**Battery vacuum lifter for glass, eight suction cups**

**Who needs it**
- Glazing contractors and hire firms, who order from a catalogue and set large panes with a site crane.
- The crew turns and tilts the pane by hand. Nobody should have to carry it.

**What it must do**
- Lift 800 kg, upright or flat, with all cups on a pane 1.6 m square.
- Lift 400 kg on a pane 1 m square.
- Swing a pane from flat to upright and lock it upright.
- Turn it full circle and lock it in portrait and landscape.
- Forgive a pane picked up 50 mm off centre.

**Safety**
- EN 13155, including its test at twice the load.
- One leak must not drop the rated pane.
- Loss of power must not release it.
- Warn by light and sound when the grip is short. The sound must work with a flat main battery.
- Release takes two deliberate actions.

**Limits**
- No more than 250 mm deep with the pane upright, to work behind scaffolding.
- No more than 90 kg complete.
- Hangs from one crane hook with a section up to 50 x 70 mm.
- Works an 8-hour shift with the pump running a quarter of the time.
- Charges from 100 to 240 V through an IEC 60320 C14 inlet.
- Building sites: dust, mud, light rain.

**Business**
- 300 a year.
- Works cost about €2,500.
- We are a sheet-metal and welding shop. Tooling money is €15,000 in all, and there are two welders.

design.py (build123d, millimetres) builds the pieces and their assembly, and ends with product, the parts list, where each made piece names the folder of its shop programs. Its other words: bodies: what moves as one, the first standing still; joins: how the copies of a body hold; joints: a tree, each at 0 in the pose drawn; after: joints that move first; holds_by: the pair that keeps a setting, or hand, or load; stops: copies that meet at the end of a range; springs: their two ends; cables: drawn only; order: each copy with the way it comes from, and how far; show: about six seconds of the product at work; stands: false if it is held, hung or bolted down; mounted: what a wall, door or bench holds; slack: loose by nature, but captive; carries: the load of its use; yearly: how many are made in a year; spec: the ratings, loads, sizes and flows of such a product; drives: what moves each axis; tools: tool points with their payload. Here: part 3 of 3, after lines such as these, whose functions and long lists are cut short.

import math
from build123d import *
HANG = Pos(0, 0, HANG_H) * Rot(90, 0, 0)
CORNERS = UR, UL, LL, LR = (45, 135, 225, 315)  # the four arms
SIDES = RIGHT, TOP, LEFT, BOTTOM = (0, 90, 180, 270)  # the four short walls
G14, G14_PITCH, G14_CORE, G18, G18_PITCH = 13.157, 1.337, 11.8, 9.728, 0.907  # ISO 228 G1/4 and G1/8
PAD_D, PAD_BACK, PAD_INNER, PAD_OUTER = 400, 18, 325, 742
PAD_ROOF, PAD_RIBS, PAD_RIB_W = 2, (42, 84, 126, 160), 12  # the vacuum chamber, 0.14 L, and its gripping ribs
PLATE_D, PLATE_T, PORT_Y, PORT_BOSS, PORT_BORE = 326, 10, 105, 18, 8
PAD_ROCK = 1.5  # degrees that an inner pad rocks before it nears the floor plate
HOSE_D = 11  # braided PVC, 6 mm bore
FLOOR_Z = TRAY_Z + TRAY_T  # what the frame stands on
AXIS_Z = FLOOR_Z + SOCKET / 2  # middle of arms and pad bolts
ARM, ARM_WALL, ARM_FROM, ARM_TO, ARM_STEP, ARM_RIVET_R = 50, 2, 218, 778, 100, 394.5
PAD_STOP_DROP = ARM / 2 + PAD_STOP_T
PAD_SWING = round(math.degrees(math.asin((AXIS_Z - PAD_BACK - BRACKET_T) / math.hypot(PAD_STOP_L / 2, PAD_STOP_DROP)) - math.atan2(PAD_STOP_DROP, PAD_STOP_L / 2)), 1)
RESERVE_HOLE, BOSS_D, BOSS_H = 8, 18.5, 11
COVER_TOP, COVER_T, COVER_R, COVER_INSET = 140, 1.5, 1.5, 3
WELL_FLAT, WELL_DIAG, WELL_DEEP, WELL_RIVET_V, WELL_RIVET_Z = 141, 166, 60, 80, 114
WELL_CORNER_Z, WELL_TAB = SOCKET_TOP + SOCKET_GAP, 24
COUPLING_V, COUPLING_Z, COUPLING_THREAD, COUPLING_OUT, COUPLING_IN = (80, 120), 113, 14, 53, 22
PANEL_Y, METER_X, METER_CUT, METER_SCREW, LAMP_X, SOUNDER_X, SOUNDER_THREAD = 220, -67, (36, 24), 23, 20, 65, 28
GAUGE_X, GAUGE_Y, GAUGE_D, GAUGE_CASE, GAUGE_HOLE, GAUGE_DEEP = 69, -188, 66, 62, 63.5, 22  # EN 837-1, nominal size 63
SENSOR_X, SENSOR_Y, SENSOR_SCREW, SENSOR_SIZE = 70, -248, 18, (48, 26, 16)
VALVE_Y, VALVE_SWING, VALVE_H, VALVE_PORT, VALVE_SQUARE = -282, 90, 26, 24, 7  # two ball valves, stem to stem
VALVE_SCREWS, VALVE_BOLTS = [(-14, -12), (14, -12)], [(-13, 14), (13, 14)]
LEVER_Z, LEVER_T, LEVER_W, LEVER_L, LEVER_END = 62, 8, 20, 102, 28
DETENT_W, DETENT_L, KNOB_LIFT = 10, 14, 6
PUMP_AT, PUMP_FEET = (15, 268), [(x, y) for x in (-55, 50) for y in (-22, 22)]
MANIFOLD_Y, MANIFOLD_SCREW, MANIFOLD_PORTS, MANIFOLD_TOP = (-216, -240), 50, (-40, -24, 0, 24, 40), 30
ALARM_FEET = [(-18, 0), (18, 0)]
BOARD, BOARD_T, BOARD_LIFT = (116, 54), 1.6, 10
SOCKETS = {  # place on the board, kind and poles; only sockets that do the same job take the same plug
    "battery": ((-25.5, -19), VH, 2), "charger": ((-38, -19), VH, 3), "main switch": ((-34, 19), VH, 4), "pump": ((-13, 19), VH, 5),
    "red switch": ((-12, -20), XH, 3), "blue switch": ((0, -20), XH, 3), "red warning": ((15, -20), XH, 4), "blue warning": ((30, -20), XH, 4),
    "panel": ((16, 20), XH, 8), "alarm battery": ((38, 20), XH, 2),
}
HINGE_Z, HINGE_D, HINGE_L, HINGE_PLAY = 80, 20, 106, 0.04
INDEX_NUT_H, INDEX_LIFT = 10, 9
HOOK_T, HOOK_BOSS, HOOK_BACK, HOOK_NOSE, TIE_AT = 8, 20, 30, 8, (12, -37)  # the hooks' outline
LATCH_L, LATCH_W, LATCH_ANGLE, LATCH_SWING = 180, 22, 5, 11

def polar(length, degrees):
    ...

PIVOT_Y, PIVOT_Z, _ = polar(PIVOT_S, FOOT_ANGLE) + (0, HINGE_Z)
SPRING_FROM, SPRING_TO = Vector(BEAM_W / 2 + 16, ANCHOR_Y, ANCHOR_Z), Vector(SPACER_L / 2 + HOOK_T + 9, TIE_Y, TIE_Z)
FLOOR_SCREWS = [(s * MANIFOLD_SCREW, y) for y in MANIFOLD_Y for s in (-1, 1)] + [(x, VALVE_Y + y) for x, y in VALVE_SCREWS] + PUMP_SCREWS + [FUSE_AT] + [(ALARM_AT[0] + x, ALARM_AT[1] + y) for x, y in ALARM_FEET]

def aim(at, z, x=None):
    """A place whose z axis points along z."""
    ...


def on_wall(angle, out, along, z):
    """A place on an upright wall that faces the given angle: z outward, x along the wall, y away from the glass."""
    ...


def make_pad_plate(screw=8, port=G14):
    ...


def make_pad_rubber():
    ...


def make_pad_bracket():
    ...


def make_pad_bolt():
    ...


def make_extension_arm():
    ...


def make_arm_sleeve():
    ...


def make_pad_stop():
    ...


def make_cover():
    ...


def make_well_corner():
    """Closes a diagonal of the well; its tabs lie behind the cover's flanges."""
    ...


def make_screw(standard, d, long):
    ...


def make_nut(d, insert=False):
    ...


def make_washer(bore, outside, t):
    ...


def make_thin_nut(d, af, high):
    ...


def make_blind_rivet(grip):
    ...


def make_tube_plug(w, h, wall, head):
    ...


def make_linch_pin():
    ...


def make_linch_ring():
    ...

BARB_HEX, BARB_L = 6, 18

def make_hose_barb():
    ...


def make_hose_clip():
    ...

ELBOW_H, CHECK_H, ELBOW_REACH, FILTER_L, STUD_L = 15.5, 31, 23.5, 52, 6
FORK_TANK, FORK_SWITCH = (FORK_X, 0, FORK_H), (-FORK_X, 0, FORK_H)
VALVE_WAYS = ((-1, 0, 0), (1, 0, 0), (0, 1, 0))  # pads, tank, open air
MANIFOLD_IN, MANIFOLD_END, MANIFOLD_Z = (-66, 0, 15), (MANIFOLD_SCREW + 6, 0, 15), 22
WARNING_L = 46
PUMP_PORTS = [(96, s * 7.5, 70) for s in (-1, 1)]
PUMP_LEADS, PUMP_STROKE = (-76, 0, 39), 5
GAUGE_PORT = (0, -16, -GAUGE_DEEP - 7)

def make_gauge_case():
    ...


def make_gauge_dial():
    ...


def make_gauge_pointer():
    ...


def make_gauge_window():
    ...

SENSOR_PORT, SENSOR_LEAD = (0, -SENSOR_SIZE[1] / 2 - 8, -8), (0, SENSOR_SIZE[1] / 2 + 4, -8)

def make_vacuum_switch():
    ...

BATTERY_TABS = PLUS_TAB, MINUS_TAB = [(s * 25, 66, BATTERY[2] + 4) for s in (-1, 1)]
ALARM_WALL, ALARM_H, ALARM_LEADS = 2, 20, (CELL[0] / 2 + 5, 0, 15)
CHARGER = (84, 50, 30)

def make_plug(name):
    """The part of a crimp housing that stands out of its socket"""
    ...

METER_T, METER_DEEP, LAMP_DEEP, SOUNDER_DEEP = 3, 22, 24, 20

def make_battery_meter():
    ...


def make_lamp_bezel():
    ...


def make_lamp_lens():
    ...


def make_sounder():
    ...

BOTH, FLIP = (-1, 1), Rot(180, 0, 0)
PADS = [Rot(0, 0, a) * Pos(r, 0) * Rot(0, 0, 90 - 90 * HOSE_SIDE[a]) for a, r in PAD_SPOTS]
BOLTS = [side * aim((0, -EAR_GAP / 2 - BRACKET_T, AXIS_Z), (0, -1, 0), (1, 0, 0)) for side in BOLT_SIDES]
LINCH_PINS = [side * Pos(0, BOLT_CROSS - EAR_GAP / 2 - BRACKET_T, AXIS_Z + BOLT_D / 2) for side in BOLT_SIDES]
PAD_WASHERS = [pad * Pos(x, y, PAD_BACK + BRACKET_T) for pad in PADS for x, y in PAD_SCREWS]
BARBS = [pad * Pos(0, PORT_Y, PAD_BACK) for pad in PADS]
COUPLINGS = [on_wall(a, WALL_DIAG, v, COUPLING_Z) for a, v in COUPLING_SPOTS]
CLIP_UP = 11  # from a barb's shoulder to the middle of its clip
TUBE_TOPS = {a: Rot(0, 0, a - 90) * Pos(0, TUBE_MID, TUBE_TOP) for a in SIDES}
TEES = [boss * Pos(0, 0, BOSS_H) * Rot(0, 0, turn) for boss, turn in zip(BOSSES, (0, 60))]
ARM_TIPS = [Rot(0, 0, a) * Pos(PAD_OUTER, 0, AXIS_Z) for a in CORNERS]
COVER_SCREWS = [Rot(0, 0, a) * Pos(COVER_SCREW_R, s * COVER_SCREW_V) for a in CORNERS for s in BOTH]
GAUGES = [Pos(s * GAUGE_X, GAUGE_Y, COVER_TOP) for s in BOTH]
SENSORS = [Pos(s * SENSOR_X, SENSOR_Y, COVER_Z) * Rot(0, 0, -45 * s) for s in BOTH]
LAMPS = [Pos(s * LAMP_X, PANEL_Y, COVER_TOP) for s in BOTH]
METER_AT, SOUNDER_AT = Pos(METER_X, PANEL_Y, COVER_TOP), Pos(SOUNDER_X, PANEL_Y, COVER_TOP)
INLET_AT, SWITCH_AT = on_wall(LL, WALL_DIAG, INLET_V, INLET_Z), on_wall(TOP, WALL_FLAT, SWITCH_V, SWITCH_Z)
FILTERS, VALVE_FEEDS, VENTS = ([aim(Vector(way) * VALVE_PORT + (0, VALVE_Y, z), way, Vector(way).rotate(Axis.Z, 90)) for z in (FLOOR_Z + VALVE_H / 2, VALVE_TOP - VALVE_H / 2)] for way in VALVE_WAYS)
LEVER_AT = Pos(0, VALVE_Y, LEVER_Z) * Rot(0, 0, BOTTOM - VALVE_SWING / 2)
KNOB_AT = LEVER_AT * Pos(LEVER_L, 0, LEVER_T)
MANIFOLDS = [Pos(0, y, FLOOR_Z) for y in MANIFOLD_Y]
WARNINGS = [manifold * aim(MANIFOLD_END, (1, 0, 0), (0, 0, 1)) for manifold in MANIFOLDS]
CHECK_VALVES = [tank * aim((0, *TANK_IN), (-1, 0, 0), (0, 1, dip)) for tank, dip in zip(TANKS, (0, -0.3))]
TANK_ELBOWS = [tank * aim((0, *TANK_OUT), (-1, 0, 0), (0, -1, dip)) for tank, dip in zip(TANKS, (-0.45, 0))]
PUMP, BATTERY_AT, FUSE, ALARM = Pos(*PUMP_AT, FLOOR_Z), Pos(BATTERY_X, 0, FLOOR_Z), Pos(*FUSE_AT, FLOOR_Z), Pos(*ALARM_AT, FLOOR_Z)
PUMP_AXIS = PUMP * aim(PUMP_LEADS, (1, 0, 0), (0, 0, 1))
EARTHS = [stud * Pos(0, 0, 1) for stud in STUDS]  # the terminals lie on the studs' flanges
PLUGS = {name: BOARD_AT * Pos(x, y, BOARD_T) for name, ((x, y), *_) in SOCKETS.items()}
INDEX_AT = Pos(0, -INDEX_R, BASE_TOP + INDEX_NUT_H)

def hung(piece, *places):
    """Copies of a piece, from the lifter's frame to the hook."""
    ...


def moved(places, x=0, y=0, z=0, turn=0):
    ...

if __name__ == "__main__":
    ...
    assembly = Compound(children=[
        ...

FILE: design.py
        *hung(make_plug("red warning"), PLUGS["red warning"], PLUGS["blue warning"]),  # Warning plug
        *hung(make_plug("panel"), PLUGS["panel"]),  # Signal plug
        *hung(make_plug("alarm battery"), PLUGS["alarm battery"]),  # Alarm plug
        *hung(make_cover(), Pos(0, 0, COVER_TOP)),  # Cover
        *hung(make_screw("ISO7045", 5, 8), *moved(COVER_SCREWS, z=COVER_TOP)),  # Cover screw
        *hung(make_well_corner(), *[Rot(0, 0, a) * Pos(0, 0, WELL_CORNER_Z) for a in SIDES]),  # Well corner
        *hung(make_blind_rivet(2 * COVER_T), *[on_wall(a + 180, -WELL_FLAT, s * WELL_RIVET_V, WELL_RIVET_Z) for a in SIDES for s in BOTH]),  # Well rivet
        *hung(make_gauge_case(), *GAUGES),  # Gauge case
        *hung(make_gauge_dial(), *GAUGES),  # Gauge dial
        *hung(make_gauge_pointer(), GAUGES[0]),  # Red pointer
        *hung(make_gauge_pointer(), GAUGES[1]),  # Blue pointer
        *hung(make_gauge_window(), *GAUGES),  # Gauge window
        *hung(make_washer(GAUGE_CASE, GAUGE_CASE + 7, 6), *moved(GAUGES, z=-COVER_T - 6)),  # Gauge ring
        *hung(make_vacuum_switch(), *SENSORS),  # Vacuum switch
        *hung(make_screw("ISO7380", 4, 10), *[at * Pos(s * SENSOR_SCREW, 0, COVER_T + 0.8) for at in SENSORS for s in BOTH]),  # Switch screw
        *hung(make_washer(4.3, 9, 0.8), *[at * Pos(s * SENSOR_SCREW, 0, COVER_T) for at in SENSORS for s in BOTH]),  # Switch washer
        *hung(make_battery_meter(), METER_AT),  # Battery meter
        *hung(make_screw("ISO7045", 3, 10), *[METER_AT * Pos(s * METER_SCREW, 0, METER_T) for s in BOTH]),  # Meter screw
        *hung(make_nut(3), *[METER_AT * Pos(s * METER_SCREW, 0, -COVER_T) * FLIP * Rot(0, 0, 30) for s in BOTH]),  # Meter nut
        *hung(make_lamp_bezel(), LAMPS[0]),  # Green lamp
        *hung(make_lamp_lens(), LAMPS[0]),  # Green lens
        *hung(make_lamp_bezel(), LAMPS[1]),  # Red lamp
        *hung(make_lamp_lens(), LAMPS[1]),  # Red lens
        *hung(make_thin_nut(12, 15, 2.5), *moved(LAMPS, z=-COVER_T - 2.5)),  # Lamp nut
        *hung(make_sounder(), SOUNDER_AT),  # Sounder
        *hung(make_thin_nut(SOUNDER_THREAD, 32, 5), SOUNDER_AT * Pos(0, 0, -COVER_T - 5)),  # Sounder nut
        *hung(make_extension_arm(), *[Rot(0, 0, a) * Pos(ARM_FROM, 0, AXIS_Z) for a in CORNERS]),  # Extension arm
        *hung(make_arm_sleeve(), *[tip * Rot(90, 0, 0) for tip in ARM_TIPS]),  # Arm sleeve
        *hung(make_pad_stop(), *moved(ARM_TIPS, z=-PAD_STOP_DROP)),  # Pad stop
        *hung(make_tube_plug(ARM, ARM, ARM_WALL, 4), *[on_wall(a, ARM_TO, 0, AXIS_Z) for a in CORNERS], *[on_wall(a + 180, -ARM_FROM, 0, AXIS_Z) for a in CORNERS]),  # Arm plug
        *hung(make_blind_rivet(ARM_WALL), *[Rot(0, 0, a) * Pos(ARM_RIVET_R, 0, AXIS_Z + ARM / 2) for a in CORNERS]),  # Arm rivet
        *hung(make_pad_rubber(), *PADS),  # Pad rubber
        *hung(make_pad_plate(), *PADS),  # Pad plate
        *hung(make_pad_bracket(), *moved(PADS, z=PAD_BACK)),  # Pad bracket
        *hung(make_washer(8.4, 16, 1.6), *PAD_WASHERS),  # Pad washer
        *hung(make_screw("ISO4762", 8, 16), *moved(PAD_WASHERS, z=1.6)),  # Pad screw
        *hung(make_hose_barb(), *BARBS),  # Hose barb
        *hung(make_hose_clip(), *moved(BARBS, z=BARB_HEX + CLIP_UP, turn=90)),  # Barb clip
        *hung(make_pad_bolt(), *BOLTS),  # Pad bolt
        *hung(make_linch_pin(), *LINCH_PINS),  # Linch pin
        *hung(make_linch_ring(), *LINCH_PINS),  # Linch ring
    ])


# ---------------------------------------------------------------- the product


def point(*p):
    """A point of the lifter's frame, as it hangs."""
    return [round(v, 2) for v in (HANG * Pos(*p)).position]


def way(*d):
    """A direction of the lifter's frame, as it hangs."""
    return [round(v, 4) for v in Vector(*d).rotate(Axis.X, 90)]


def outward(place):
    """Where a place's z axis points."""
    return Plane(place).z_dir


def some(name, first, last=None):
    """The copies 1 to first of a piece, or first to last."""
    return [f"{name}-{k}" for k in (range(first, last + 1) if last else range(1, first + 1))]


def one(*names):
    return [f"{name}-1" for name in names]


def put(copies, d=None, travel=60):
    return {"put": copies, **({"from": way(d), "travel": travel} if d else {})}


def put_by(copies, *moves):
    return {"put": copies, "path": [way(m) for m in moves]}


def group(name, *steps):
    return {"group": name, "steps": list(steps)}


def thread(male, d, pitch, z0, z1, x=0, y=0):
    return {"male": male, "d": d, "pitch": pitch, "from": [x, y, z0], "to": [x, y, z1]}


def bought(name, material, finish, grams, *threads, **more):
    return {"bought": name, "material": material, "finish": finish, "grams": grams, **({"threads": list(threads)} if threads else {}), **more}


S235, S355, DC01 = "mild steel S235", "structural steel S355", "steel DC01"
ORANGE, GREY, ZINC, BLACK = "#f07818 paint", "#b9c5d2 paint", "zinc steel", "black plastic"
MADE = [
    (S355, ZINC, ["Lifting loop", "Arm head", "Head plug", "Arm beam", "Arm foot", "Hinge sleeve", "Heel", "Latch stop", "Latch rest", "Latch spacer", "Latch tie"]),
    (S355, ZINC, ["Swivel base", "Cheek", "Spindle", "Tilt stop", "Heel stop", "Retaining disc", "Extension arm", "Arm sleeve", "Pad stop", "Pad bracket"]),
    (S355, ORANGE, ["Floor plate", "Hub", "Frame tube", "Red reserve tube", "Blue reserve tube", "Socket", "Lug"]),
    (DC01, ORANGE, ["Tray", "Filler plate"]),
    (DC01, GREY, ["Cover", "Well corner"]),
    (DC01, "black paint", ["Battery strap", "Tank strap"]),
    (S235, ZINC, ["Sector", "Guard", "Valve lever", "Holder"]),
    (S235, GREY, ["Tank shell", "Tank lid", "Tank end"]),
    ("alloy steel 42CrMo4", ZINC, ["Latch lever", "Latch hook"]),
    ("steel C45", ZINC, ["Pad bolt"]),
    ("stainless steel 420", "stainless steel", ["Hinge pin", "Catch pin"]),
    ("stainless steel 304", "stainless steel", ["Latch spring"]),
    ("phosphor bronze", "bronze", ["Swivel bush"]),
    ("acetal (POM)", "white plastic", ["Glide pad"]),
    ("aluminium 6061-T6", "#434a47 paint", ["Pad plate"]),
    ("aluminium 6061-T6", "aluminium", ["Valve bracket"]),
    ("rubber NBR", "#25292b rubber", ["Pad rubber"]),
    ("FR4", "green plastic", ["Relay board"]),
    (S355, ZINC, ["Knee plate"]),
]
STANDARD = {  # class 8.8; a screw without a locking nut, and each plunger's body, is set with thread-locking compound
    "Anchor screw": "ISO4762 M5x25", "Anchor nut": "ISO4032 M5", "Latch bolt": "ISO4017 M12x100", "Latch nut": "ISO7040 M12",
    "Tie screw": "ISO4762 M6x20", "Spring screw": "ISO4017 M6x35", "Spring nut": "ISO4032 M6", "Glide screw": "ISO10642 M4x20", "Glide nut": "ISO10511 M4",
    "Disc screw": "ISO10642 M8x20", "Clinch nut": "CLINCH M5", "Holder bolt": "ISO4017 M6x16", "Holder nut": "ISO7040 M6", "Sector bolt": "ISO4017 M6x16",
    "Sector nut": "ISO7040 M6", "Guard bolt": "ISO4017 M8x20", "Guard nut": "ISO7040 M8", "Valve screw": "ISO7380 M4x35", "Strap screw": "ISO7380 M5x8",
    "Floor screw": "ISO7380 M4x8", "Earth washer": "ISO7089 M4", "Earth nut": "ISO10511 M4", "Charger screw": "ISO7045 M3x6", "Board screw": "ISO7045 M3x6",
    "Cover screw": "ISO7045 M5x8", "Switch screw": "ISO7380 M4x10", "Switch washer": "ISO7089 M4", "Meter screw": "ISO7045 M3x10", "Meter nut": "ISO4032 M3",
    "Pad washer": "ISO7089 M8", "Pad screw": "ISO4762 M8x16", "Key screw": "ISO10642 M8x40",
}
INDEX = "cam-action index plunger M20x1.5, pin 12, travel 9, sprung, with lever"
KNOB = "index plunger M16x1.5, pin 8, travel 6, sprung, with star knob"
COUPLING = "quick coupling NW5 with plug, self-closing, for vacuum, bulkhead M14x1, 8 mm push-in"
VALVE = "three-way ball valve G1/4, T-bore, for vacuum, PTFE seats, square stem"
VACUUM_PUMP = "diaphragm vacuum pump with DC motor 12 V 48 W, 3000 rpm, 30 L/min, -85 kPa, on rubber feet"
GAUGE = "panel vacuum gauge 63, -1 to 0 bar, 6 mm push-in"
LINCH = "linch pin 4.5 x 40 with sprung ring 43"
GREEN, RED = (f"panel indicator lamp 12 mm, LED, 12 V DC, {colour}" for colour in ("green", "red"))
STUD = thread(True, G14, G14_PITCH, 0, -STUD_L)
UNITS = {
    "Socket plug": bought("tube end plug for tube 55 x 55 x 2", "polyethylene", BLACK, 17),
    "Arm plug": bought("tube end plug for tube 50 x 50 x 2", "polyethylene", BLACK, 14),
    "Hinge bush": bought("flanged composite bush 20 x 23 x 21.5, flange 30", "mild steel strip with sintered bronze and PTFE lining", "tin-plated steel", 20),
    "Latch washer": bought("nylon washer M18, 19 x 34 x 3", "pa6", "white plastic", 2),
    "Latch grip": bought("cylindrical handle 23 x 52, M8 stud", "bakelite", BLACK, 35, thread(True, 8, 1.25, 0, -HOOK_T)),
    "Circlip": bought("shaft circlip DIN 471 20 x 1.2, groove 19 x 1.3", "spring steel", "zinc steel", 1.3, flexible=True),
    "Catch circlip": bought("shaft circlip DIN 471 16 x 1, groove 15.2 x 1.1", "spring steel", "zinc steel", 0.7, flexible=True),
    "Swivel seal": {"bought": "ORING 85x3.55", "material": "rubber NBR", "finish": "black rubber"},
    "Grease nipple": bought("funnel grease nipple DIN 3405 A, M6", "steel", ZINC, 1.5, thread(True, 6, 1, 0, -5.5)),
    "Port boss": bought("weld-on half socket G1/4, EN 10241, unplated", "mild steel", ORANGE, 11, thread(False, G14, G14_PITCH, 0, BOSS_H)),
    "Weld nut": bought("thin hexagon nut ISO 8675 M20x1.5, unplated, to weld on", "mild steel", ZINC, 36, thread(False, 20, 1.5, 0, INDEX_NUT_H)),
    "Index body": bought(INDEX, "steel", "blackened steel", 70, thread(True, 20, 1.5, 0, -17)),
    "Index bolt": bought(INDEX, "hardened steel", BLACK, 95),
    "Knob body": bought(KNOB, "steel", ZINC, 45, thread(True, 16, 1.5, 0, -LEVER_T)),
    "Valve knob": bought(KNOB, "steel pin with a pa6 knob", BLACK, 38),
    "Filler rivet": bought("blind rivet ISO 15977 4 x 8", "aluminium", "aluminium", 0.7, set=True),
    "Well rivet": bought("blind rivet ISO 15977 4 x 8", "aluminium", "aluminium", 0.7, set=True),
    "Arm rivet": bought("blind rivet ISO 15977 4 x 6", "aluminium", "aluminium", 0.6, set=True),
    "Coupling": bought(COUPLING, "brass", "nickel", 62, thread(True, COUPLING_THREAD, 1, 0, -12)),
    "Coupling plug": bought(COUPLING, "brass", "nickel", 9),
    "Coupling nut": bought("panel nut M14x1, 17 across flats", "brass", "nickel", 3, thread(False, COUPLING_THREAD, 1, 0, 4)),
    "Plug clip": bought("worm-drive hose clip 8 to 12 mm, DIN 3017", "stainless steel", "stainless steel", 8),

    "Barb clip": bought("worm-drive hose clip 8 to 12 mm, DIN 3017", "stainless steel", "stainless steel", 8),
    "Hose barb": bought("hose barb fitting G1/4, hose 6 mm, straight, with thread sealant", "brass", "nickel", 21, thread(True, G14, G14_PITCH, 0, -8)),
    "Mains inlet": bought("IEC appliance inlet C14, 10 A, snap-in, 2 mm panel", "pa6", BLACK, 11),
    "Main switch": bought("rectangular rocker switch 21 x 15, cut-out 19.2 x 13, 1-pole, 10 A", "pa66", BLACK, 4),
    "Valve body": bought(VALVE, "brass", "nickel", 210, *[thread(False, 4, 0.7, 0, 8, x, y) for x, y in VALVE_SCREWS],
                         *[{"male": False, "d": G14, "pitch": G14_PITCH, "from": [x * VALVE_PORT, y * VALVE_PORT, VALVE_H / 2], "to": [x * (VALVE_PORT - 8), y * (VALVE_PORT - 8), VALVE_H / 2]} for x, y, _ in VALVE_WAYS]),
    "Valve ball": bought(VALVE, "brass", "chrome", 25),
    "Filter": bought("inline vacuum filter with water trap, G1/4 to 8 mm push-in, 50 micron", "pa6", "white plastic", 28, STUD),
    "Valve fitting": bought("push-in Y fitting G1/4, branches for 8 and 6 mm tube, for vacuum", "brass", "nickel", 38, STUD),
    "Vent": bought("flat sintered silencer G1/4", "brass", "brass", 11, STUD),
    "Check valve": bought("non-return valve G1/4, swivel elbow, 8 mm push-in, for vacuum", "brass", "nickel", 42, STUD),
    "Tank elbow": bought("push-in elbow G1/4, 8 mm tube, swivelling, 10 bar", "brass", "nickel", 22, STUD),
    "Reserve tee": bought("push-in branch tee G1/4, 8 mm tube, swivelling, for vacuum", "brass", "nickel", 30, STUD),
    "Manifold": bought("push-in manifold, 8 mm inlet, four 8 mm outlets, one of 6 mm and a G1/8 end port", "aluminium", "aluminium", 140, *[thread(False, 4, 0.7, 0, 8, s * MANIFOLD_SCREW) for s in BOTH],
                       {"male": False, "d": G18, "pitch": G18_PITCH, "from": list(MANIFOLD_END), "to": list(Vector(MANIFOLD_END) - (8, 0, 0))}),
    "Warning switch": bought("vacuum switch G1/8 with cord, two contacts 0.5 A: one is shut beyond -60 kPa, one beyond -3 kPa", "brass and pbt", BLACK, 50, thread(True, G18, G18_PITCH, 0, -STUD_L)),
    "Vacuum pump": bought(VACUUM_PUMP, "aluminium and pa6", "dark grey paint", 1000, *[thread(False, 4, 0.7, 0, 8, x, y) for x, y in PUMP_FEET]),
    "Pump rotor": bought(VACUUM_PUMP, "steel and copper", "copper", 300),
    "Power plug": bought("crimp plug JST VHR-2N, 10 A", "pa66", "white plastic", 0.8),
    "Charger plug": bought("crimp plug JST VHR-3N, 10 A", "pa66", "white plastic", 1.1),
    "Main plug": bought("crimp plug JST VHR-4N, 10 A", "pa66", "white plastic", 1.4),
    "Pump plug": bought("crimp plug JST VHR-5N, 10 A", "pa66", "white plastic", 1.7),
    "Alarm plug": bought("crimp plug JST XHP-2, 3 A", "pa66", "white plastic", 0.2),
    "Switch plug": bought("crimp plug JST XHP-3, 3 A", "pa66", "white plastic", 0.3),
    "Warning plug": bought("crimp plug JST XHP-4, 3 A", "pa66", "white plastic", 0.4),
    "Signal plug": bought("crimp plug JST XHP-8, 3 A", "pa66", "white plastic", 0.8),
    "Alarm holder": bought("clip holder for a 9 V block, with two leads", "pa66", BLACK, 16, *[thread(False, 4, 0.7, 0, 7, x, y) for x, y in ALARM_FEET]),
    "Alarm battery": bought("9 V block 6LR61, alkaline, 0.55 Ah", "steel case with cells", "grey paint", 45),
    "Battery": bought("sealed lead-acid battery 12 V 12 Ah, 151 x 98 x 95", "abs", "dark grey plastic", 3700),
    "Fuse holder": bought("blade fuse holder with 10 A fuse", "pa66", BLACK, 14, thread(False, 4, 0.7, 0, 8)),
    "Foam strip": bought("self-adhesive EPDM foam strip 28 x 3, 140 long", "foam", "black rubber", 2),
    "Earth stud": bought("weld stud M4 x 10, ISO 13918 PT, steel 4.8, copper plated", "mild steel", "copper", 1.1, thread(True, 4, 0.7, 2, 10)),
    "Earth terminal": bought("uninsulated ring terminal DIN 46234, M4, 1 mm2", "copper", "tin", 0.7),
    "Charger": bought("potted lead-acid charger 100-240 V to 14.8 V 2 A, 14 V float, 30 W, with fuse and thermal cut-out", "pc V0", BLACK, 260),
    "Standoff": bought("male-female hexagon standoff M3 x 10 + 6, 5.5 across flats, brass", "brass", "brass", 2.23, thread(True, 3, 0.5, -0.75, -6), thread(False, 3, 0.5, BOARD_LIFT, BOARD_LIFT - 6)),
    "Gauge case": bought(GAUGE, "stainless steel", "stainless steel", 110, thread(True, GAUGE_CASE, 1, 0, -12)),
    "Gauge dial": bought(GAUGE, "aluminium", "white paint", 6),
    "Red pointer": bought(GAUGE, "aluminium", "red paint", 0.3),
    "Blue pointer": bought(GAUGE, "aluminium", "#4a68e0 paint", 0.3),
    "Gauge window": bought(GAUGE, "pc", "clear", 6),
    "Gauge ring": bought("threaded ring M62x1 for a panel gauge", "pa6", BLACK, 5, thread(False, GAUGE_CASE, 1, 0, 6)),
    "Vacuum switch": bought("vacuum switch, one contact 2 A, which shuts at -70 and opens at -75 kPa; 6 mm push-in", "pbt", BLACK, 45, *[thread(False, 4, 0.7, 0, -9, s * SENSOR_SCREW) for s in BOTH]),
    "Battery meter": bought("battery charge meter 12 V, ten LED bars", "abs", BLACK, 25),
    "Green lamp": bought(GREEN, "brass", "nickel", 12, thread(True, 12, 1, 0, -22)),
    "Green lens": bought(GREEN, "pc", "green plastic", 0.2),
    "Red lamp": bought(RED, "brass", "nickel", 12, thread(True, 12, 1, 0, -22)),
    "Red lens": bought(RED, "pc", "red plastic", 0.2),
    "Lamp nut": bought("panel nut M12x1, 15 across flats", "brass", "nickel", 1.7, thread(False, 12, 1, 0, 2.5)),
    "Sounder": bought("panel buzzer 12 V 20 mA, works from 6 V, 95 dB, M28", "abs", BLACK, 18, thread(True, SOUNDER_THREAD, 1.5, 0, -14)),
    "Sounder nut": bought("panel nut M28x1.5, 32 across flats", "pa6", BLACK, 2, thread(False, SOUNDER_THREAD, 1.5, 0, 5)),
    "Linch pin": bought(LINCH, "mild steel", "brass", 7),
    "Linch ring": bought(LINCH, "spring steel", "brass", 1.8),
}

LATCH = one("Latch lever", "Latch hook", "Latch spacer", "Latch bolt", "Latch nut", "Latch tie", "Tie screw", "Spring screw", "Spring nut", "Latch grip") + some("Latch washer", 2)
SWIVEL = one("Swivel base", "Spindle", "Key screw", "Grease nipple", "Tilt stop", "Catch pin", "Hinge pin", "Weld nut", "Index body", "Glide pad", "Retaining disc") + some("Disc screw", 4)
SWIVEL += [c for name in ("Cheek", "Heel stop", "Circlip", "Catch circlip", "Glide screw", "Glide nut") for c in some(name, 2)]
RING = ["Red reserve tube-1", "Frame tube-1", "Frame tube-2", "Blue reserve tube-1"]  # right, top, left, bottom
BOARD_PLUGS = one("Power plug", "Charger plug", "Main plug", "Pump plug", "Signal plug", "Alarm plug") + some("Switch plug", 2) + some("Warning plug", 2)
FRAME_COUNTS = {
    1: ["Floor plate", "Hub", "Tray", "Holder", "Mains inlet", "Main switch", "Sector", "Guard", "Valve bracket", "Tank strap", "Vacuum pump", "Battery", "Battery strap", "Fuse holder",
        "Charger", "Relay board", "Cover", "Battery meter", "Green lamp", "Green lens", "Red lamp", "Red lens", "Sounder", "Sounder nut", "Red pointer", "Blue pointer", "Alarm holder", "Alarm battery"],
    2: ["Swivel bush", "Lug", "Holder bolt", "Holder nut", "Sector bolt", "Sector nut", "Guard bolt", "Guard nut", "Valve body", "Filter", "Valve fitting", "Vent", "Manifold", "Tank shell",
        "Tank lid", "Tank end", "Check valve", "Tank elbow", "Gauge case", "Gauge dial", "Gauge window", "Gauge ring", "Vacuum switch", "Meter screw", "Meter nut", "Lamp nut", "Foam strip",
        "Swivel seal", "Port boss", "Reserve tee", "Warning switch"],
    3: ["Earth stud", "Earth terminal", "Earth washer", "Earth nut"],
    4: ["Valve screw", "Socket", "Socket plug", "Filler plate", "Strap screw", "Charger screw", "Standoff", "Board screw", "Well corner", "Switch screw", "Switch washer", "Extension arm", "Arm sleeve", "Pad stop", "Arm rivet"],
    8: ["Filler rivet", "Coupling", "Coupling plug", "Coupling nut", "Plug clip", "Cover screw", "Well rivet", "Pad bolt", "Arm plug"],
    12: ["Clinch nut"],
    len(FLOOR_SCREWS): ["Floor screw"],
}
PAD_NUMBERS = range(1, len(PADS) + 1)
UP, DOWN, EAST, WEST, NORTH, SOUTH = (0, 0, 1), (0, 0, -1), (1, 0, 0), (-1, 0, 0), (0, 1, 0), (0, -1, 0)
WELDS = [
    ("Arm foot-1", "Hinge sleeve-1"), ("Heel-1", "Hinge sleeve-1"), ("Knee plate-1", "Arm foot-1"), ("Arm beam-1", "Knee plate-1"), ("Arm head-1", "Arm beam-1"), ("Lifting loop-1", "Arm head-1"),
    ("Head plug-1", "Arm head-1"), ("Latch stop-1", "Arm beam-1"), ("Latch rest-1", "Arm foot-1"),
    *[(c, "Swivel base-1") for c in one("Spindle", "Tilt stop", "Weld nut") + some("Cheek", 2) + some("Heel stop", 2)], *zip(some("Heel stop", 2), some("Cheek", 2)), ("Hub-1", "Floor plate-1"),
    *[(tube, other) for k, tube in enumerate(RING, 1) for other in ("Floor plate-1", "Tray-1", f"Socket-{k}", f"Socket-{(k - 2) % 4 + 1}")],
    ("Port boss-1", "Red reserve tube-1"), ("Port boss-2", "Blue reserve tube-1"), *[(f"{name}-{k}", f"Extension arm-{k}") for name in ("Arm sleeve", "Pad stop") for k in (1, 2, 3, 4)],
    *[(f"Lug-{k}", f"Socket-{k}") for k in (1, 2)], *[(f"Tank {end}-{k}", f"Tank shell-{k}") for end in ("lid", "end") for k in (1, 2)],
    ("Earth stud-1", "Tray-1"), ("Earth stud-2", "Tray-1"), ("Earth stud-3", "Cover-1"),
]  # MIG fillet and butt welds; the earth studs by capacitor discharge
PRESSED = [
    *[(c, "Hinge sleeve-1") for c in some("Hinge bush", 2)], *[(c, "Hub-1") for c in some("Swivel bush", 2)], *[(c, "Tray-1") for c in some("Clinch nut", 12)],
    ("Green lens-1", "Green lamp-1"), ("Red lens-1", "Red lamp-1"), ("Red pointer-1", "Gauge dial-1"), ("Blue pointer-1", "Gauge dial-2"),
    *[(f"Gauge {part}-{k}", f"Gauge case-{k}") for k in (1, 2) for part in ("window", "dial")],
    *zip(some("Socket plug", 4), some("Socket", 4)), *zip(some("Arm plug", 8), 2 * some("Extension arm", 4)),  # the inner plug leads the arm into its socket
]

ORDER = [
    # the welded frame; its ring is welded by itself, so the torch gets all round the reserve tubes' ends
    put(one("Floor plate")), put(one("Hub"), DOWN, 30),
    group("ring", put(RING), put(some("Socket", 4), UP), put(some("Lug", 2) + some("Port boss", 2), UP, 20)), put(["@ring"], UP),
    group("tray", put(one("Tray")), put(some("Earth stud", 2), UP, 120), put(some("Clinch nut", 9, 12), DOWN, 20),
          *[put_by([f"Clinch nut-{k + 1}"], (0, 0, -10), polar(-25, CORNERS[k // 2]), (0, 0, 40)) for k in range(8)]),
    put(["@tray"], DOWN, 130),
    # once it is bored, its sockets are sized, and it is leak-tested and coated
    put(["Swivel bush-1"], UP, 120), put(["Swivel bush-2"], DOWN, 20), put(["Swivel seal-1"], UP, 120), put(["Swivel seal-2"], DOWN, 20), put(some("Reserve tee", 2), UP),
    # what the walls carry
    *[step for k, a in enumerate(CORNERS) for step in (
        put_by([f"Socket plug-{k + 1}"], polar(-50, a), (0, 0, 120)),
        put_by([f"Filler plate-{k + 1}"], polar(-25, a), (0, 0, 60)),
        put(some("Filler rivet", 2 * k + 1, 2 * k + 2), polar(1, a), 20),
        *[put([f"Coupling-{n}", f"Coupling plug-{n}"], polar(1, a), 40) for n in (2 * k + 1, 2 * k + 2)],
        put_by(some("Coupling nut", 2 * k + 1, 2 * k + 2), polar(-36, a), (0, 0, 40)),
        put(some("Plug clip", 2 * k + 1, 2 * k + 2), polar(1, a), 30))],
    put(one("Mains inlet"), polar(1, LL), 40), put(one("Main switch"), NORTH, 40),
    put(one("Holder"), polar(1, LR), 20), put_by(some("Holder bolt", 2), polar(-36, LR), (0, 0, 100)), put(some("Holder nut", 2), polar(1, LR), 40),
    put(one("Sector"), SOUTH, 20), put(some("Sector bolt", 2), SOUTH, 80), put_by(some("Sector nut", 2), (0, 25, 0), (0, 0, 110)),
    *[put(some(f"Earth {part}", 2), UP, 120) for part in ("terminal", "washer", "nut")],
    # the valve
    group("valve", put(one("Valve bracket")), put(one("Valve lever"), SOUTH, 40), put(one("Valve body", "Valve ball"), DOWN, 20), put(["Valve body-2", "Valve ball-2"], UP, 20),
          put(some("Valve screw", 2), UP, 40), put(some("Filter", 2), WEST, 20), put(some("Valve fitting", 2), EAST, 20)),
    put_by(["@valve"], (15, 0, 0), (50, 53, 0), (0, 0, 120)), put(some("Floor screw", 5, 6) + some("Valve screw", 3, 4), DOWN, 40), put_by(some("Vent", 2), (0, 15, 0), (0, 0, 110)),
    put(one("Guard"), SOUTH, 20), put(some("Guard bolt", 2), SOUTH, 60), put_by(some("Guard nut", 2), (0, 25, 0), (0, 0, 40)), put(one("Knob body", "Valve knob"), UP, 80),
    # what lies under the cover
    *[step for k in (1, 2) for step in (group(f"manifold {k}", put([f"Manifold-{k}"]), put([f"Warning switch-{k}"], EAST, 20)), put([f"@manifold {k}"], UP, 120))], put(some("Floor screw", 4), DOWN, 20),
    *[step for k in (1, 2) for step in (
        group(f"tank {k}", put([f"Tank shell-{k}"]), put([f"Tank lid-{k}"], WEST, 20), put([f"Tank end-{k}"], EAST, 20), put([f"Check valve-{k}", f"Tank elbow-{k}"], WEST, 20)),
        put([f"@tank {k}"], UP, 120))],
    put(one("Vacuum pump", "Pump rotor"), UP, 120), put(one("Battery", "Fuse holder", "Charger"), UP, 120), put(one("Alarm holder"), UP, 120), put(some("Floor screw", 7, len(FLOOR_SCREWS)), DOWN, 20), put(one("Alarm battery"), UP, 120),
    *[group(strap, put(one(strap)), put([f"Foam strip-{k}"], DOWN, 110)) for k, strap in ((1, "Battery strap"), (2, "Tank strap"))],
    put(["@Battery strap"], UP, 120), put(["@Tank strap"], UP, 120), put(some("Strap screw", 4) + some("Charger screw", 4) + some("Standoff", 4), UP, 120),
    put(one("Relay board"), UP), put(some("Board screw", 4), UP), put(BOARD_PLUGS, UP),
    # the cover and its instruments
    group("cover", put(one("Cover")), *[put([f"Earth {part}-3"], DOWN, 20) for part in ("stud", "terminal", "washer", "nut")],
          put(some("Well corner", 4), DOWN), *[put_by(some("Well rivet", 2 * k + 1, 2 * k + 2), polar(-30, a), (0, 0, 40)) for k, a in enumerate(SIDES)],
          *[put([f"Gauge {part}-{k}" for part in ("case", "dial", "window")] + one(pointer), UP) for k, pointer in ((1, "Red pointer"), (2, "Blue pointer"))], put(some("Gauge ring", 2) + some("Vacuum switch", 2), DOWN),
          put(some("Switch washer", 4), UP, 20), put(some("Switch screw", 4), UP, 20), put(one("Battery meter", "Sounder"), UP, 40), put(some("Meter screw", 2), UP, 20),
          put(one("Green lamp", "Green lens"), UP, 40), put(one("Red lamp", "Red lens"), UP, 40), put(some("Meter nut", 2) + some("Lamp nut", 2) + one("Sounder nut"), DOWN)),
    put(["@cover"], UP, 80), put(some("Cover screw", 8), UP, 20),
    # lift arm, swivel and latch
    group("lift arm", put(one("Hinge sleeve")), put(one("Arm foot"), (0, 1, 1), 30), put(one("Heel"), DOWN, 30), put(one("Latch rest"), (0, 1, -1), 30), put(one("Knee plate"), NORTH, 30), put(one("Arm beam"), NORTH, 30),
          put(one("Arm head"), NORTH, 30), put(one("Head plug"), DOWN, 30), put(one("Lifting loop"), NORTH), put(one("Latch stop"), EAST, 30), put(["Hinge bush-1"], WEST, 30), put(["Hinge bush-2"], EAST, 30)),
    group("swivel", put(one("Swivel base")), put(one("Spindle"), DOWN, 30), put(one("Weld nut"), UP), put(["Cheek-1"], WEST, 20), put(["Cheek-2"], EAST, 20), put(some("Heel stop", 2), UP, 70), put(one("Tilt stop"), UP, 70),
          put(one("Key screw"), UP, 80), put(one("Grease nipple"), DOWN, 20), put(one("Catch pin"), EAST, 120), put(["Catch circlip-1"], WEST, 20), put(["Catch circlip-2"], EAST, 20),
          put(one("Glide pad"), DOWN, 40), put(some("Glide screw", 2), DOWN, 40), put(some("Glide nut", 2), UP), put(one("Index body", "Index bolt"), UP, 90),
          put(["@lift arm"], UP, 90), put(one("Hinge pin"), EAST, 120), put(["Circlip-1"], WEST, 20), put(["Circlip-2"], EAST, 20),
          put(one("Latch spacer"), EAST, 80), put(["Latch washer-1"], WEST, 30), put(["Latch washer-2"], EAST, 30),
          put_by(one("Latch hook"), (0, 40, 0), (-40, 0, 0)), put_by(one("Latch lever"), (0, 40, 0), (40, 0, 0)), put(one("Latch bolt"), WEST, 110), put(one("Latch nut"), EAST, 30),
          put(one("Latch tie"), NORTH), put(one("Tie screw"), WEST, 30),
          group("spring screw", put(one("Spring screw")), put(one("Spring nut"), WEST, 40)), put(["@spring screw"], EAST, 40),
          group("anchor", put(one("Anchor screw")), put(one("Anchor nut"), WEST, 30)), put(["@anchor"], EAST, 30),
          put(one("Latch grip"), EAST, 30), put(one("Latch spring"), EAST, 30)),
    put(["@swivel"], UP, 140), put(one("Retaining disc"), DOWN, 20), put(some("Disc screw", 4), DOWN, 30),
    *[step for k, a in enumerate(CORNERS, 1) for step in (
        group(f"arm {k}", put([f"Extension arm-{k}"]), put([f"Arm sleeve-{k}"], polar(1, a + 90), 70), put([f"Pad stop-{k}"], DOWN, 20),
              put([f"Arm plug-{k}"], polar(1, a), 30), put([f"Arm plug-{k + 4}"], polar(-1, a), 30), put([f"Arm rivet-{k}"], UP, 20)), put([f"@arm {k}"], polar(1, a), 190))],
    *[step for k in PAD_NUMBERS for step in (
        group(f"pad {k}", put([f"Pad plate-{k}"]), put([f"Pad rubber-{k}"], DOWN, 30), put([f"Pad bracket-{k}", f"Hose barb-{k}"], UP, 30),
              put(some("Pad washer", 4 * k - 3, 4 * k), UP), put(some("Pad screw", 4 * k - 3, 4 * k), UP), put([f"Barb clip-{k}"], UP, 30)),
        put([f"@pad {k}"], DOWN, 80), put([f"Pad bolt-{k}"], outward(BOLTS[k - 1]), 100), put([f"Linch pin-{k}"], UP), {"put": [f"Linch ring-{k}"], "in_place": "opened"})],
]


def port(place, at, towards=(0, 0, 1)):
    """Where a lead leaves a unit, and which way."""
    at = place * aim(at, towards)
    return at.position, outward(at)


def socket(name, pin=None):
    """The top of a plug on the board, at one pole or in its middle, and how far its leads go in."""
    _, (pitch, *_, high), poles = SOCKETS[name]
    return *port(PLUGS[name], ((pin - (poles + 1) / 2) * pitch if pin else 0, 0, high)), high


def tee(k, end):
    return port(TEES[k], (end * ELBOW_REACH, 0, ELBOW_H), (end, 0, 0))


def earth(k):
    return port(EARTHS[k], (18, 0, 2.5), EAST)


def outlet(circuit, x):
    return port(MANIFOLDS[circuit], (x, 0, MANIFOLD_TOP))


def coupling_in(k):
    return port(COUPLINGS[k - 1], (0, 0, -COUPLING_IN), DOWN)


def cable(d, finish, start, end, lead_out, corners, lead_in, bend=3.5):
    """A run of straights and bends of 3.5 diameters, from port to port."""
    marks = [start[0], start[0] + start[1] * lead_out, *map(Vector, corners), end[0] + end[1] * lead_in, end[0]]
    run = [(marks[0], start[1])]
    for a, b, c in zip(marks, marks[1:], marks[2:]):
        u, v = (b - a).normalized(), (c - b).normalized()
        angle, axis, steps = u.get_angle(v), Axis((0, 0, 0), u.cross(v)), math.ceil(u.get_angle(v) / 45)
        radius = (u - v * u.dot(v)).normalized() * bend * d
        centre = b + v * bend * d * math.tan(math.radians(angle / 2)) - radius
        run += [(centre + radius.rotate(axis, angle * (k / steps - 1)), u.rotate(axis, angle * k / steps)) for k in range(steps + 1)]
    through = [["frame", point(p), way(heading)] for p, heading in run] + [["frame", point(end[0] - end[1] * sum(end[2:])), way(-end[1])]]
    return {"d": d, "finish": finish, "through": through}


def hose(finish, coupling, pad, *marks):
    """A braided hose, which hangs in a free curve from a coupling's plug to a pad's barb."""
    start, end = port(COUPLINGS[coupling - 1], (0, 0, COUPLING_OUT)), port(BARBS[pad - 1], (0, 0, BARB_HEX))
    marks = [start[0] + start[1] * BARB_L, *map(Vector, marks), end[0] + end[1] * BARB_L]
    free = [["frame", point(b), way(((b - a).normalized() + (c - b).normalized()).normalized())] for a, b, c in zip(marks, marks[1:], marks[2:])]
    on_plug = [["frame", point(p), way(start[1])] for p in (start[0], marks[0])]
    on_barb = [[f"pad {pad}", point(p), way(-end[1])] for p in (marks[-1], end[0])]
    return {"d": HOSE_D, "finish": finish, "through": on_plug + free + on_barb}


RED_HOSE, BLUE_HOSE, WHITE_TUBE = "#c8202a plastic", "#4a68e0 plastic", "white plastic"
RED_WIRE, BLACK_WIRE, GREY_CORD, EARTH_WIRE = "red plastic", "black plastic", "grey plastic", "#8fb828 plastic"
# Supply. One rail of 12 V and 5 A comes from the battery through the 10 A fuse to the relay board, and the main switch turns it on.
# Mains, 100 to 240 V and 0.3 A, goes from the inlet to the charger alone, which feeds the battery 14.4 V and 2 A through D1. Tray and cover are earthed at studs.
# Pump, 4 A: relay K1 (10 A); two wires of 1.5 mm2. The vacuum switches read the tanks, and either pulls K1 in below 70 kPa, until 75; 33 mA, two cores each, behind fuse F1 (0.5 A).
# Green lamp, 20 mA: relay K2, which is in only while both warning switches find 60 kPa at the pads. Red lamp and sounder, 20 mA each: its other contact.
# Warning switches: on the manifolds, 13 mA, four cores each. Battery meter, 15 mA. These small loads have their own fuse, F2 (0.5 A).
# Alarm rail, 9 V and 15 mA, from the 9 V block: transistor Q1 turns on when the 10 A fuse or F2 opens, the main switch is off or the battery is under 10.8 V.
# The block then works the sounder for as long as either warning switch finds any vacuum at the pads (EN 13155).
# Each lead and tube to the cover is 260 long or more: with the lift arm raised, the cover lifts 150 and is unplugged.
# No hose or wire crosses the rotation or the tilt axis, and there is no stop button: switching off must never drop the load.
CABLES = [
    hose(BLUE_HOSE, 1, 1, (373, 245, 85), (399, 244, 75), (419, 228, 70), (427, 204, 72), (420, 179, 79), (398, 162, 86), (329, 155, 85)),
    hose(RED_HOSE, 2, 2, (388, 220, 93), (410, 249, 90), (434, 283, 90), (460, 318, 88), (489, 355, 85), (518, 388, 91), (551, 421, 98), (585, 445, 81)),
    hose(RED_HOSE, 3, 3, (-362, 235, 91), (-394, 226, 70), (-413, 197, 63), (-414, 164, 72), (-394, 139, 88), (-357, 131, 94), (-316, 148, 76)),
    hose(BLUE_HOSE, 4, 4, (-382, 215, 94), (-412, 247, 72), (-443, 286, 77), (-469, 324, 86), (-495, 365, 86), (-519, 403, 99), (-550, 438, 104), (-581, 453, 86)),
    hose(RED_HOSE, 5, 6, (-260, -362, 85), (-288, -385, 81), (-313, -409, 82), (-342, -438, 84), (-370, -469, 84), (-398, -504, 88), (-426, -543, 97), (-447, -581, 82)),
    hose(BLUE_HOSE, 6, 5, (-220, -379, 92), (-249, -373, 77), (-268, -348, 71), (-268, -318, 74), (-250, -295, 86), (-214, -288, 96), (-174, -296, 83)),
    hose(BLUE_HOSE, 7, 8, (251, -359, 93), (286, -381, 85), (319, -403, 81), (354, -428, 80), (388, -458, 84), (417, -494, 95), (438, -535, 101), (449, -578, 86)),
    hose(RED_HOSE, 8, 7, (203, -407, 83), (186, -436, 67), (151, -446, 64), (116, -431, 79), (98, -397, 108), (101, -367, 117), (115, -338, 108)),
    # under the cover
    cable(8, RED_HOSE, port(FILTERS[0], (0, 0, FILTER_L)), port(MANIFOLDS[0], MANIFOLD_IN, WEST), 68, [], 15),  # filter to manifold
    cable(8, BLUE_HOSE, port(FILTERS[1], (0, 0, FILTER_L)), port(MANIFOLDS[1], MANIFOLD_IN, WEST), 152, [], 9),
    cable(6, RED_HOSE, outlet(0, 0), port(GAUGES[0], GAUGE_PORT, SOUTH), 28, [(-33, -291, 121), (-86, -376, 131)], 12),  # manifold to gauge
    cable(6, BLUE_HOSE, outlet(1, 0), port(GAUGES[1], GAUGE_PORT, SOUTH), 14, [(-43, -236, 115), (-58, -306, 111)], 27),
    cable(6, RED_HOSE, port(VALVE_FEEDS[0], FORK_SWITCH), port(SENSORS[0], SENSOR_PORT, SOUTH), 27, [(147, -301, 75), (-11, -283, 127)], 9),  # tank side of the valve to vacuum switch
    cable(6, BLUE_HOSE, port(VALVE_FEEDS[1], FORK_SWITCH), port(SENSORS[1], SENSOR_PORT, SOUTH), 73, [(94, -232, 92), (31, -223, 107), (5, -239, 117)], 27),
    cable(8, BLUE_HOSE, outlet(1, -40), coupling_in(6), 22, [], 10),  # manifold to the lower couplings
    cable(8, RED_HOSE, outlet(0, 40), coupling_in(8), 23, [], 8),
    cable(8, RED_HOSE, outlet(0, -40), coupling_in(5), 24, [], 11),
    cable(8, BLUE_HOSE, outlet(1, 40), coupling_in(7), 41, [], 13),
    cable(8, RED_HOSE, outlet(0, -24), coupling_in(3), 26, [(-129, -127, 114), (-152, -91, 119), (-191, 55, 116)], 66),  # manifold to the upper couplings
    cable(8, BLUE_HOSE, outlet(1, -24), coupling_in(4), 21, [(-69, -227, 104), (-153, -102, 127), (-223, 81, 133)], 10),
    cable(8, RED_HOSE, outlet(0, 24), coupling_in(2), 26, [(127, -147, 109), (182, -64, 131), (193, 84, 132)], 11),
    cable(8, BLUE_HOSE, outlet(1, 24), coupling_in(1), 33, [(75, -256, 115), (148, -120, 130), (155, -45, 115), (169, 46, 90)], 41),
    cable(8, WHITE_TUBE, port(TANK_ELBOWS[0], (ELBOW_REACH, 0, ELBOW_H), EAST), tee(0, -1), 23, [], 18),  # tank to reserve tube
    cable(8, WHITE_TUBE, port(TANK_ELBOWS[1], (ELBOW_REACH, 0, ELBOW_H), EAST), tee(1, -1), 11, [(160, -135, 111)], 6),
    cable(8, WHITE_TUBE, tee(0, 1), port(VALVE_FEEDS[0], FORK_TANK), 8, [(132, -201, 87), (113, -233, 69)], 18),  # reserve tube to valve
    cable(8, WHITE_TUBE, tee(1, 1), port(VALVE_FEEDS[1], FORK_TANK), 9, [], 25),
    cable(8, WHITE_TUBE, port(PUMP, PUMP_PORTS[1], EAST), port(CHECK_VALVES[0], (ELBOW_REACH, 0, CHECK_H), EAST), 22, [(146, 244, 105)], 15),  # pump to check valve
    cable(8, WHITE_TUBE, port(PUMP, PUMP_PORTS[0], EAST), port(CHECK_VALVES[1], (ELBOW_REACH, 0, CHECK_H), EAST), 22, [(145, 230, 95), (169, 73, 98)], 10),
    cable(6, GREY_CORD, port(INLET_AT, (0, -2, -24), DOWN), port(TUBE_TOPS[LEFT], (-CHARGER[0] / 2 - 6, 0, 18), WEST), 9, [], 23),  # mains to charger, live and neutral
    cable(2.5, EARTH_WIRE, port(INLET_AT, (0, 2, -24), DOWN), earth(0), 20, [(-268, -93, 102)], 10),  # protective earth
    cable(2.5, EARTH_WIRE, earth(1), earth(2), 29, [(-277, -133, 45), (-255, -110, 70), (-166, -94, 120)], 62),  # tray to cover
    cable(3, RED_WIRE, port(BATTERY_AT, PLUS_TAB, NORTH), port(FUSE, (-13, 0, 30)), 8, [], 8),  # battery to fuse
    cable(3, RED_WIRE, port(FUSE, (13, 0, 30)), socket("battery", 1), 21, [(-50, 153, 136)], 7),  # fuse to board
    cable(3, BLACK_WIRE, port(BATTERY_AT, MINUS_TAB, NORTH), socket("battery", 2), 9, [(-230, 105, 104), (-79, 174, 126)], 14),  # battery to board
    cable(5, GREY_CORD, port(TUBE_TOPS[LEFT], (CHARGER[0] / 2 + 6, 0, 18), EAST), socket("charger"), 33, [(-87, 176, 132)], 19),  # charger to board, two cores
    cable(3, RED_WIRE, port(SWITCH_AT, (3.5, 0, -20), DOWN), socket("main switch", 4), 4, [(-33, 209, 122)], 12),  # main switch
    cable(3, RED_WIRE, port(SWITCH_AT, (-3.5, 0, -20), DOWN), socket("main switch", 1), 3, [(-51, 273, 111)], 15),
    cable(3, RED_WIRE, port(PUMP, Vector(PUMP_LEADS) + (0, -4, 0), WEST), socket("pump", 5), 20, [(-65, 243, 89), (-55, 233, 97)], 19),  # pump motor
    cable(3, BLACK_WIRE, port(PUMP, Vector(PUMP_LEADS) + (0, 4, 0), WEST), socket("pump", 1), 19, [(-71, 258, 82), (-37, 220, 112)], 19),
    cable(4, GREY_CORD, port(SENSORS[0], SENSOR_LEAD, NORTH), socket("red switch"), 22, [(-151, -85, 129), (-152, 91, 115), (-64, 178, 117)], 17),  # vacuum switches, two cores each
    cable(4, GREY_CORD, port(SENSORS[1], SENSOR_LEAD, NORTH), socket("blue switch"), 8, [(174, -121, 115), (155, 48, 130), (141, 146, 133)], 15),
    cable(4, GREY_CORD, port(WARNINGS[0], (0, 0, WARNING_L)), socket("red warning"), 8, [(154, -204, 90), (177, -113, 92), (155, 85, 87), (84, 185, 124)], 15),  # warning switches, four cores each
    cable(4, GREY_CORD, port(WARNINGS[1], (0, 0, WARNING_L)), socket("blue warning"), 19, [(168, -210, 96), (180, -109, 87), (177, 59, 86), (97, 158, 119)], 16),
    cable(1.6, RED_WIRE, port(ALARM, Vector(ALARM_LEADS) + (0, -6, 0), EAST), socket("alarm battery", 1), 10, [(0, 215, 60), (36, 210, 115)], 12),  # 9 V block
    cable(1.6, BLACK_WIRE, port(ALARM, Vector(ALARM_LEADS) + (0, 6, 0), EAST), socket("alarm battery", 2), 4, [(-17, 224, 74), (30, 213, 101)], 12),
    cable(1.6, RED_WIRE, port(LAMPS[0], (-2, 0, -LAMP_DEEP), DOWN), socket("panel", 3), 7, [(-91, 252, 49), (-104, 242, 59)], 14),  # green lamp
    cable(1.6, BLACK_WIRE, port(LAMPS[0], (2, 0, -LAMP_DEEP), DOWN), socket("panel", 4), 10, [(-105, 159, 110), (-131, 139, 117)], 24),
    cable(1.6, RED_WIRE, port(LAMPS[1], (-2, 0, -LAMP_DEEP), DOWN), socket("panel", 5), 29, [(108, 176, 116), (119, 165, 134)], 18),  # red lamp
    cable(1.6, BLACK_WIRE, port(LAMPS[1], (2, 0, -LAMP_DEEP), DOWN), socket("panel", 6), 5, [(62, 223, 38), (-21, 247, 50)], 21),
    cable(1.6, RED_WIRE, port(SOUNDER_AT, (-2, 0, -SOUNDER_DEEP), DOWN), socket("panel", 7), 15, [(122, 161, 94), (130, 126, 117)], 9),  # sounder
    cable(1.6, BLACK_WIRE, port(SOUNDER_AT, (2, 0, -SOUNDER_DEEP), DOWN), socket("panel", 8), 15, [(160, 152, 122), (134, 151, 127)], 7),
    cable(1.6, RED_WIRE, port(METER_AT, (-2, 0, -METER_DEEP), DOWN), socket("panel", 1), 71, [(-29, 247, 99), (-7, 260, 131)], 33),  # meter
    cable(1.6, BLACK_WIRE, port(METER_AT, (2, 0, -METER_DEEP), DOWN), socket("panel", 2), 11, [(-73, 317, 80), (-50, 309, 102)], 10),
]

product = {
    "name": "Vacuum glass lifter with eight suction cups, 800 kg",
    "yearly": 300,
    "stands": False,
    "mounted": ["Lifting loop-1"],
    "pieces": {
        **{name: {"folder": name.lower().replace(" ", "_"), "material": material, "finish": finish} for material, finish, names in MADE for name in names},
        **{name: {"bought": size, "finish": ZINC} for name, size in STANDARD.items()},
        **UNITS,
    },
    "bodies": {
        "lift arm": one("Lifting loop", "Arm head", "Arm beam", "Knee plate", "Arm foot", "Hinge sleeve"),
        "latch": LATCH,
        "swivel": SWIVEL,
        "index bolt": one("Index bolt"),
        "frame": RING + BOARD_PLUGS + [c for count, names in FRAME_COUNTS.items() for name in names for c in some(name, count)],
        "valve lever": one("Valve lever", "Knob body") + some("Valve ball", 2),
        "valve knob": one("Valve knob"),
        "pump rotor": one("Pump rotor"),
        **{f"pad {k}": [f"{name}-{k}" for name in ("Pad plate", "Pad rubber", "Pad bracket", "Hose barb", "Barb clip")] + some("Pad washer", 4 * k - 3, 4 * k) + some("Pad screw", 4 * k - 3, 4 * k) for k in PAD_NUMBERS},
        **{f"linch pin {k}": [f"Linch pin-{k}", f"Linch ring-{k}"] for k in PAD_NUMBERS},
    },
    "joins": [
        *[[*pair, "weld"] for pair in WELDS],
        *[[*pair, "press"] for pair in PRESSED],
        *[[f"Pad rubber-{k}", f"Pad plate-{k}", "overmould"] for k in PAD_NUMBERS],
        ["Foam strip-1", "Battery strap-1", "glue"],
        ["Foam strip-2", "Tank strap-1", "glue"],
        *[[c, "Hinge pin-1", "snap"] for c in some("Circlip", 2)],
        *[[c, "Catch pin-1", "snap"] for c in some("Catch circlip", 2)],
        *[[f"Linch ring-{k}", f"Linch pin-{k}", "linked"] for k in PAD_NUMBERS],
        ["Mains inlet-1", "Tray-1", "snap"],
        ["Main switch-1", "Tray-1", "snap"],
        ["Alarm battery-1", "Alarm holder-1", "snap"],
    ],
    "joints": [
        {"name": "latch", "type": "hinge", "on": "lift arm", "moves": "latch", "at": point(0, PIVOT_Y, PIVOT_Z), "axis": way(EAST), "range": [0, LATCH_SWING]},
        {"name": "tilt", "type": "hinge", "on": "lift arm", "moves": "swivel", "at": point(0, 0, HINGE_Z), "axis": way(WEST), "range": [0, 90], "after": {"latch": LATCH_SWING}, "holds_by": one("Latch lever", "Catch pin")},
        {"name": "index", "type": "screw", "on": "swivel", "moves": "index bolt", "at": point(INDEX_AT.position), "axis": way(UP), "range": [0, 180], "pitch": 2 * INDEX_LIFT, "holds_by": one("Index bolt", "Index body")},
        {"name": "rotation", "type": "hinge", "on": "swivel", "moves": "frame", "at": point(0, 0, FLOOR_Z), "axis": way(UP), "after": {"index": 180}, "holds_by": one("Index bolt", "Floor plate")},
        {"name": "valve", "type": "hinge", "on": "frame", "moves": "valve lever", "at": point(LEVER_AT.position), "axis": way(UP), "range": [0, VALVE_SWING], "after": {"knob": KNOB_LIFT}, "holds_by": one("Valve knob", "Sector")},
        {"name": "knob", "type": "slide", "on": "valve lever", "moves": "valve knob", "at": point(KNOB_AT.position), "axis": way(UP), "range": [0, KNOB_LIFT], "holds_by": one("Valve knob", "Knob body")},
        {"name": "pump", "type": "hinge", "on": "frame", "moves": "pump rotor", "at": point(PUMP_AXIS.position), "axis": way(EAST)},
        *[{"name": f"pad {k}", "type": "hinge", "on": "frame", "moves": f"pad {k}", "at": point((pad * Pos(0, 0, AXIS_Z)).position), "axis": way(Plane(pad).y_dir), "slack": True, "range": [s * (PAD_ROCK if k % 2 else PAD_SWING) for s in BOTH]} for k, pad in enumerate(PADS, 1)],
        *[{"name": f"linch pin {k}", "type": "hinge", "on": "frame", "moves": f"linch pin {k}", "at": point(pin.position), "axis": way(UP), "slack": True} for k, pin in enumerate(LINCH_PINS, 1)],
    ],
    "stops": [
        {"joint": "latch", "at": 0, "between": one("Latch tie", "Latch rest")},
        {"joint": "latch", "at": LATCH_SWING, "between": one("Latch lever", "Latch stop")},
        {"joint": "tilt", "at": 0, "between": one("Arm foot", "Tilt stop")},
        {"joint": "tilt", "at": 90, "between": one("Heel", "Heel stop")},
        {"joint": "valve", "at": 0, "between": one("Valve lever", "Tray")},
        {"joint": "valve", "at": VALVE_SWING, "between": one("Valve lever", "Tray")},
        *[{"joint": f"pad {2 * k}", "at": s * PAD_SWING, "between": [f"Pad bracket-{2 * k}", f"Pad stop-{k}"]} for k in (1, 2, 3, 4) for s in BOTH],
    ],
    "springs": [{"copy": "Latch spring-1", "from": ["lift arm", point(SPRING_FROM)], "to": ["latch", point(SPRING_TO)]}],
    # Only the pump has a motor; the pane is turned and tilted by hand.
    "drives": [{"joint": "pump", "by": one("Vacuum pump", "Pump rotor"), "rated": 0.11, "peak": 0.4, "speed": 18000, "brake": False}],
    "cables": CABLES,
    "order": ORDER,
    "tools": [{"on": "Floor plate-1", "at": point(0, 0, 0), "payload_kg": 800}],
    "carries": [{"on": some("Pad plate", 8), "newtons": 7850}],
    "show": [
        {"move": {"knob": KNOB_LIFT}, "seconds": 0.2},
        {"move": {"valve": VALVE_SWING}, "seconds": 0.6},
        {"move": {"knob": 0, "pump": 1800}, "seconds": 0.3},
        {"move": {"latch": LATCH_SWING}, "seconds": 0.2},
        {"move": {"tilt": 90}, "seconds": 1.5},
        {"move": {"index": 180}, "seconds": 0.3},
        {"move": {"rotation": 180}, "seconds": 1.8},
        {"move": {"index": 0}, "seconds": 0.3},
        {"move": {"tilt": 0}, "seconds": 1.5},
        {"move": {"latch": 0}, "seconds": 0.2},
    ],
    "spec": {
        "grams": 80000, "size": [1450, 220, 1450], "volts": 12, "watts": 50,
        "flows": [
            *[{"of": "air", "bar": -0.7, "in": point((a * Pos(0, 0, FILTER_L - 3)).position), "out": point((b * Pos(FORK_TANK) * Pos(0, 0, -3)).position),
               "open": {"knob": KNOB_LIFT, "valve": VALVE_SWING}, "shut": {"valve": 0}, "bore": 5} for a, b in zip(FILTERS, VALVE_FEEDS)],
            {"of": "air", "bar": -0.7, "in": point((PADS[1] * Pos(0, PORT_Y, PAD_ROOF + 1)).position), "out": point((BARBS[1] * Pos(0, 0, BARB_HEX + BARB_L - 1)).position), "bore": 4},
        ],
    },
}
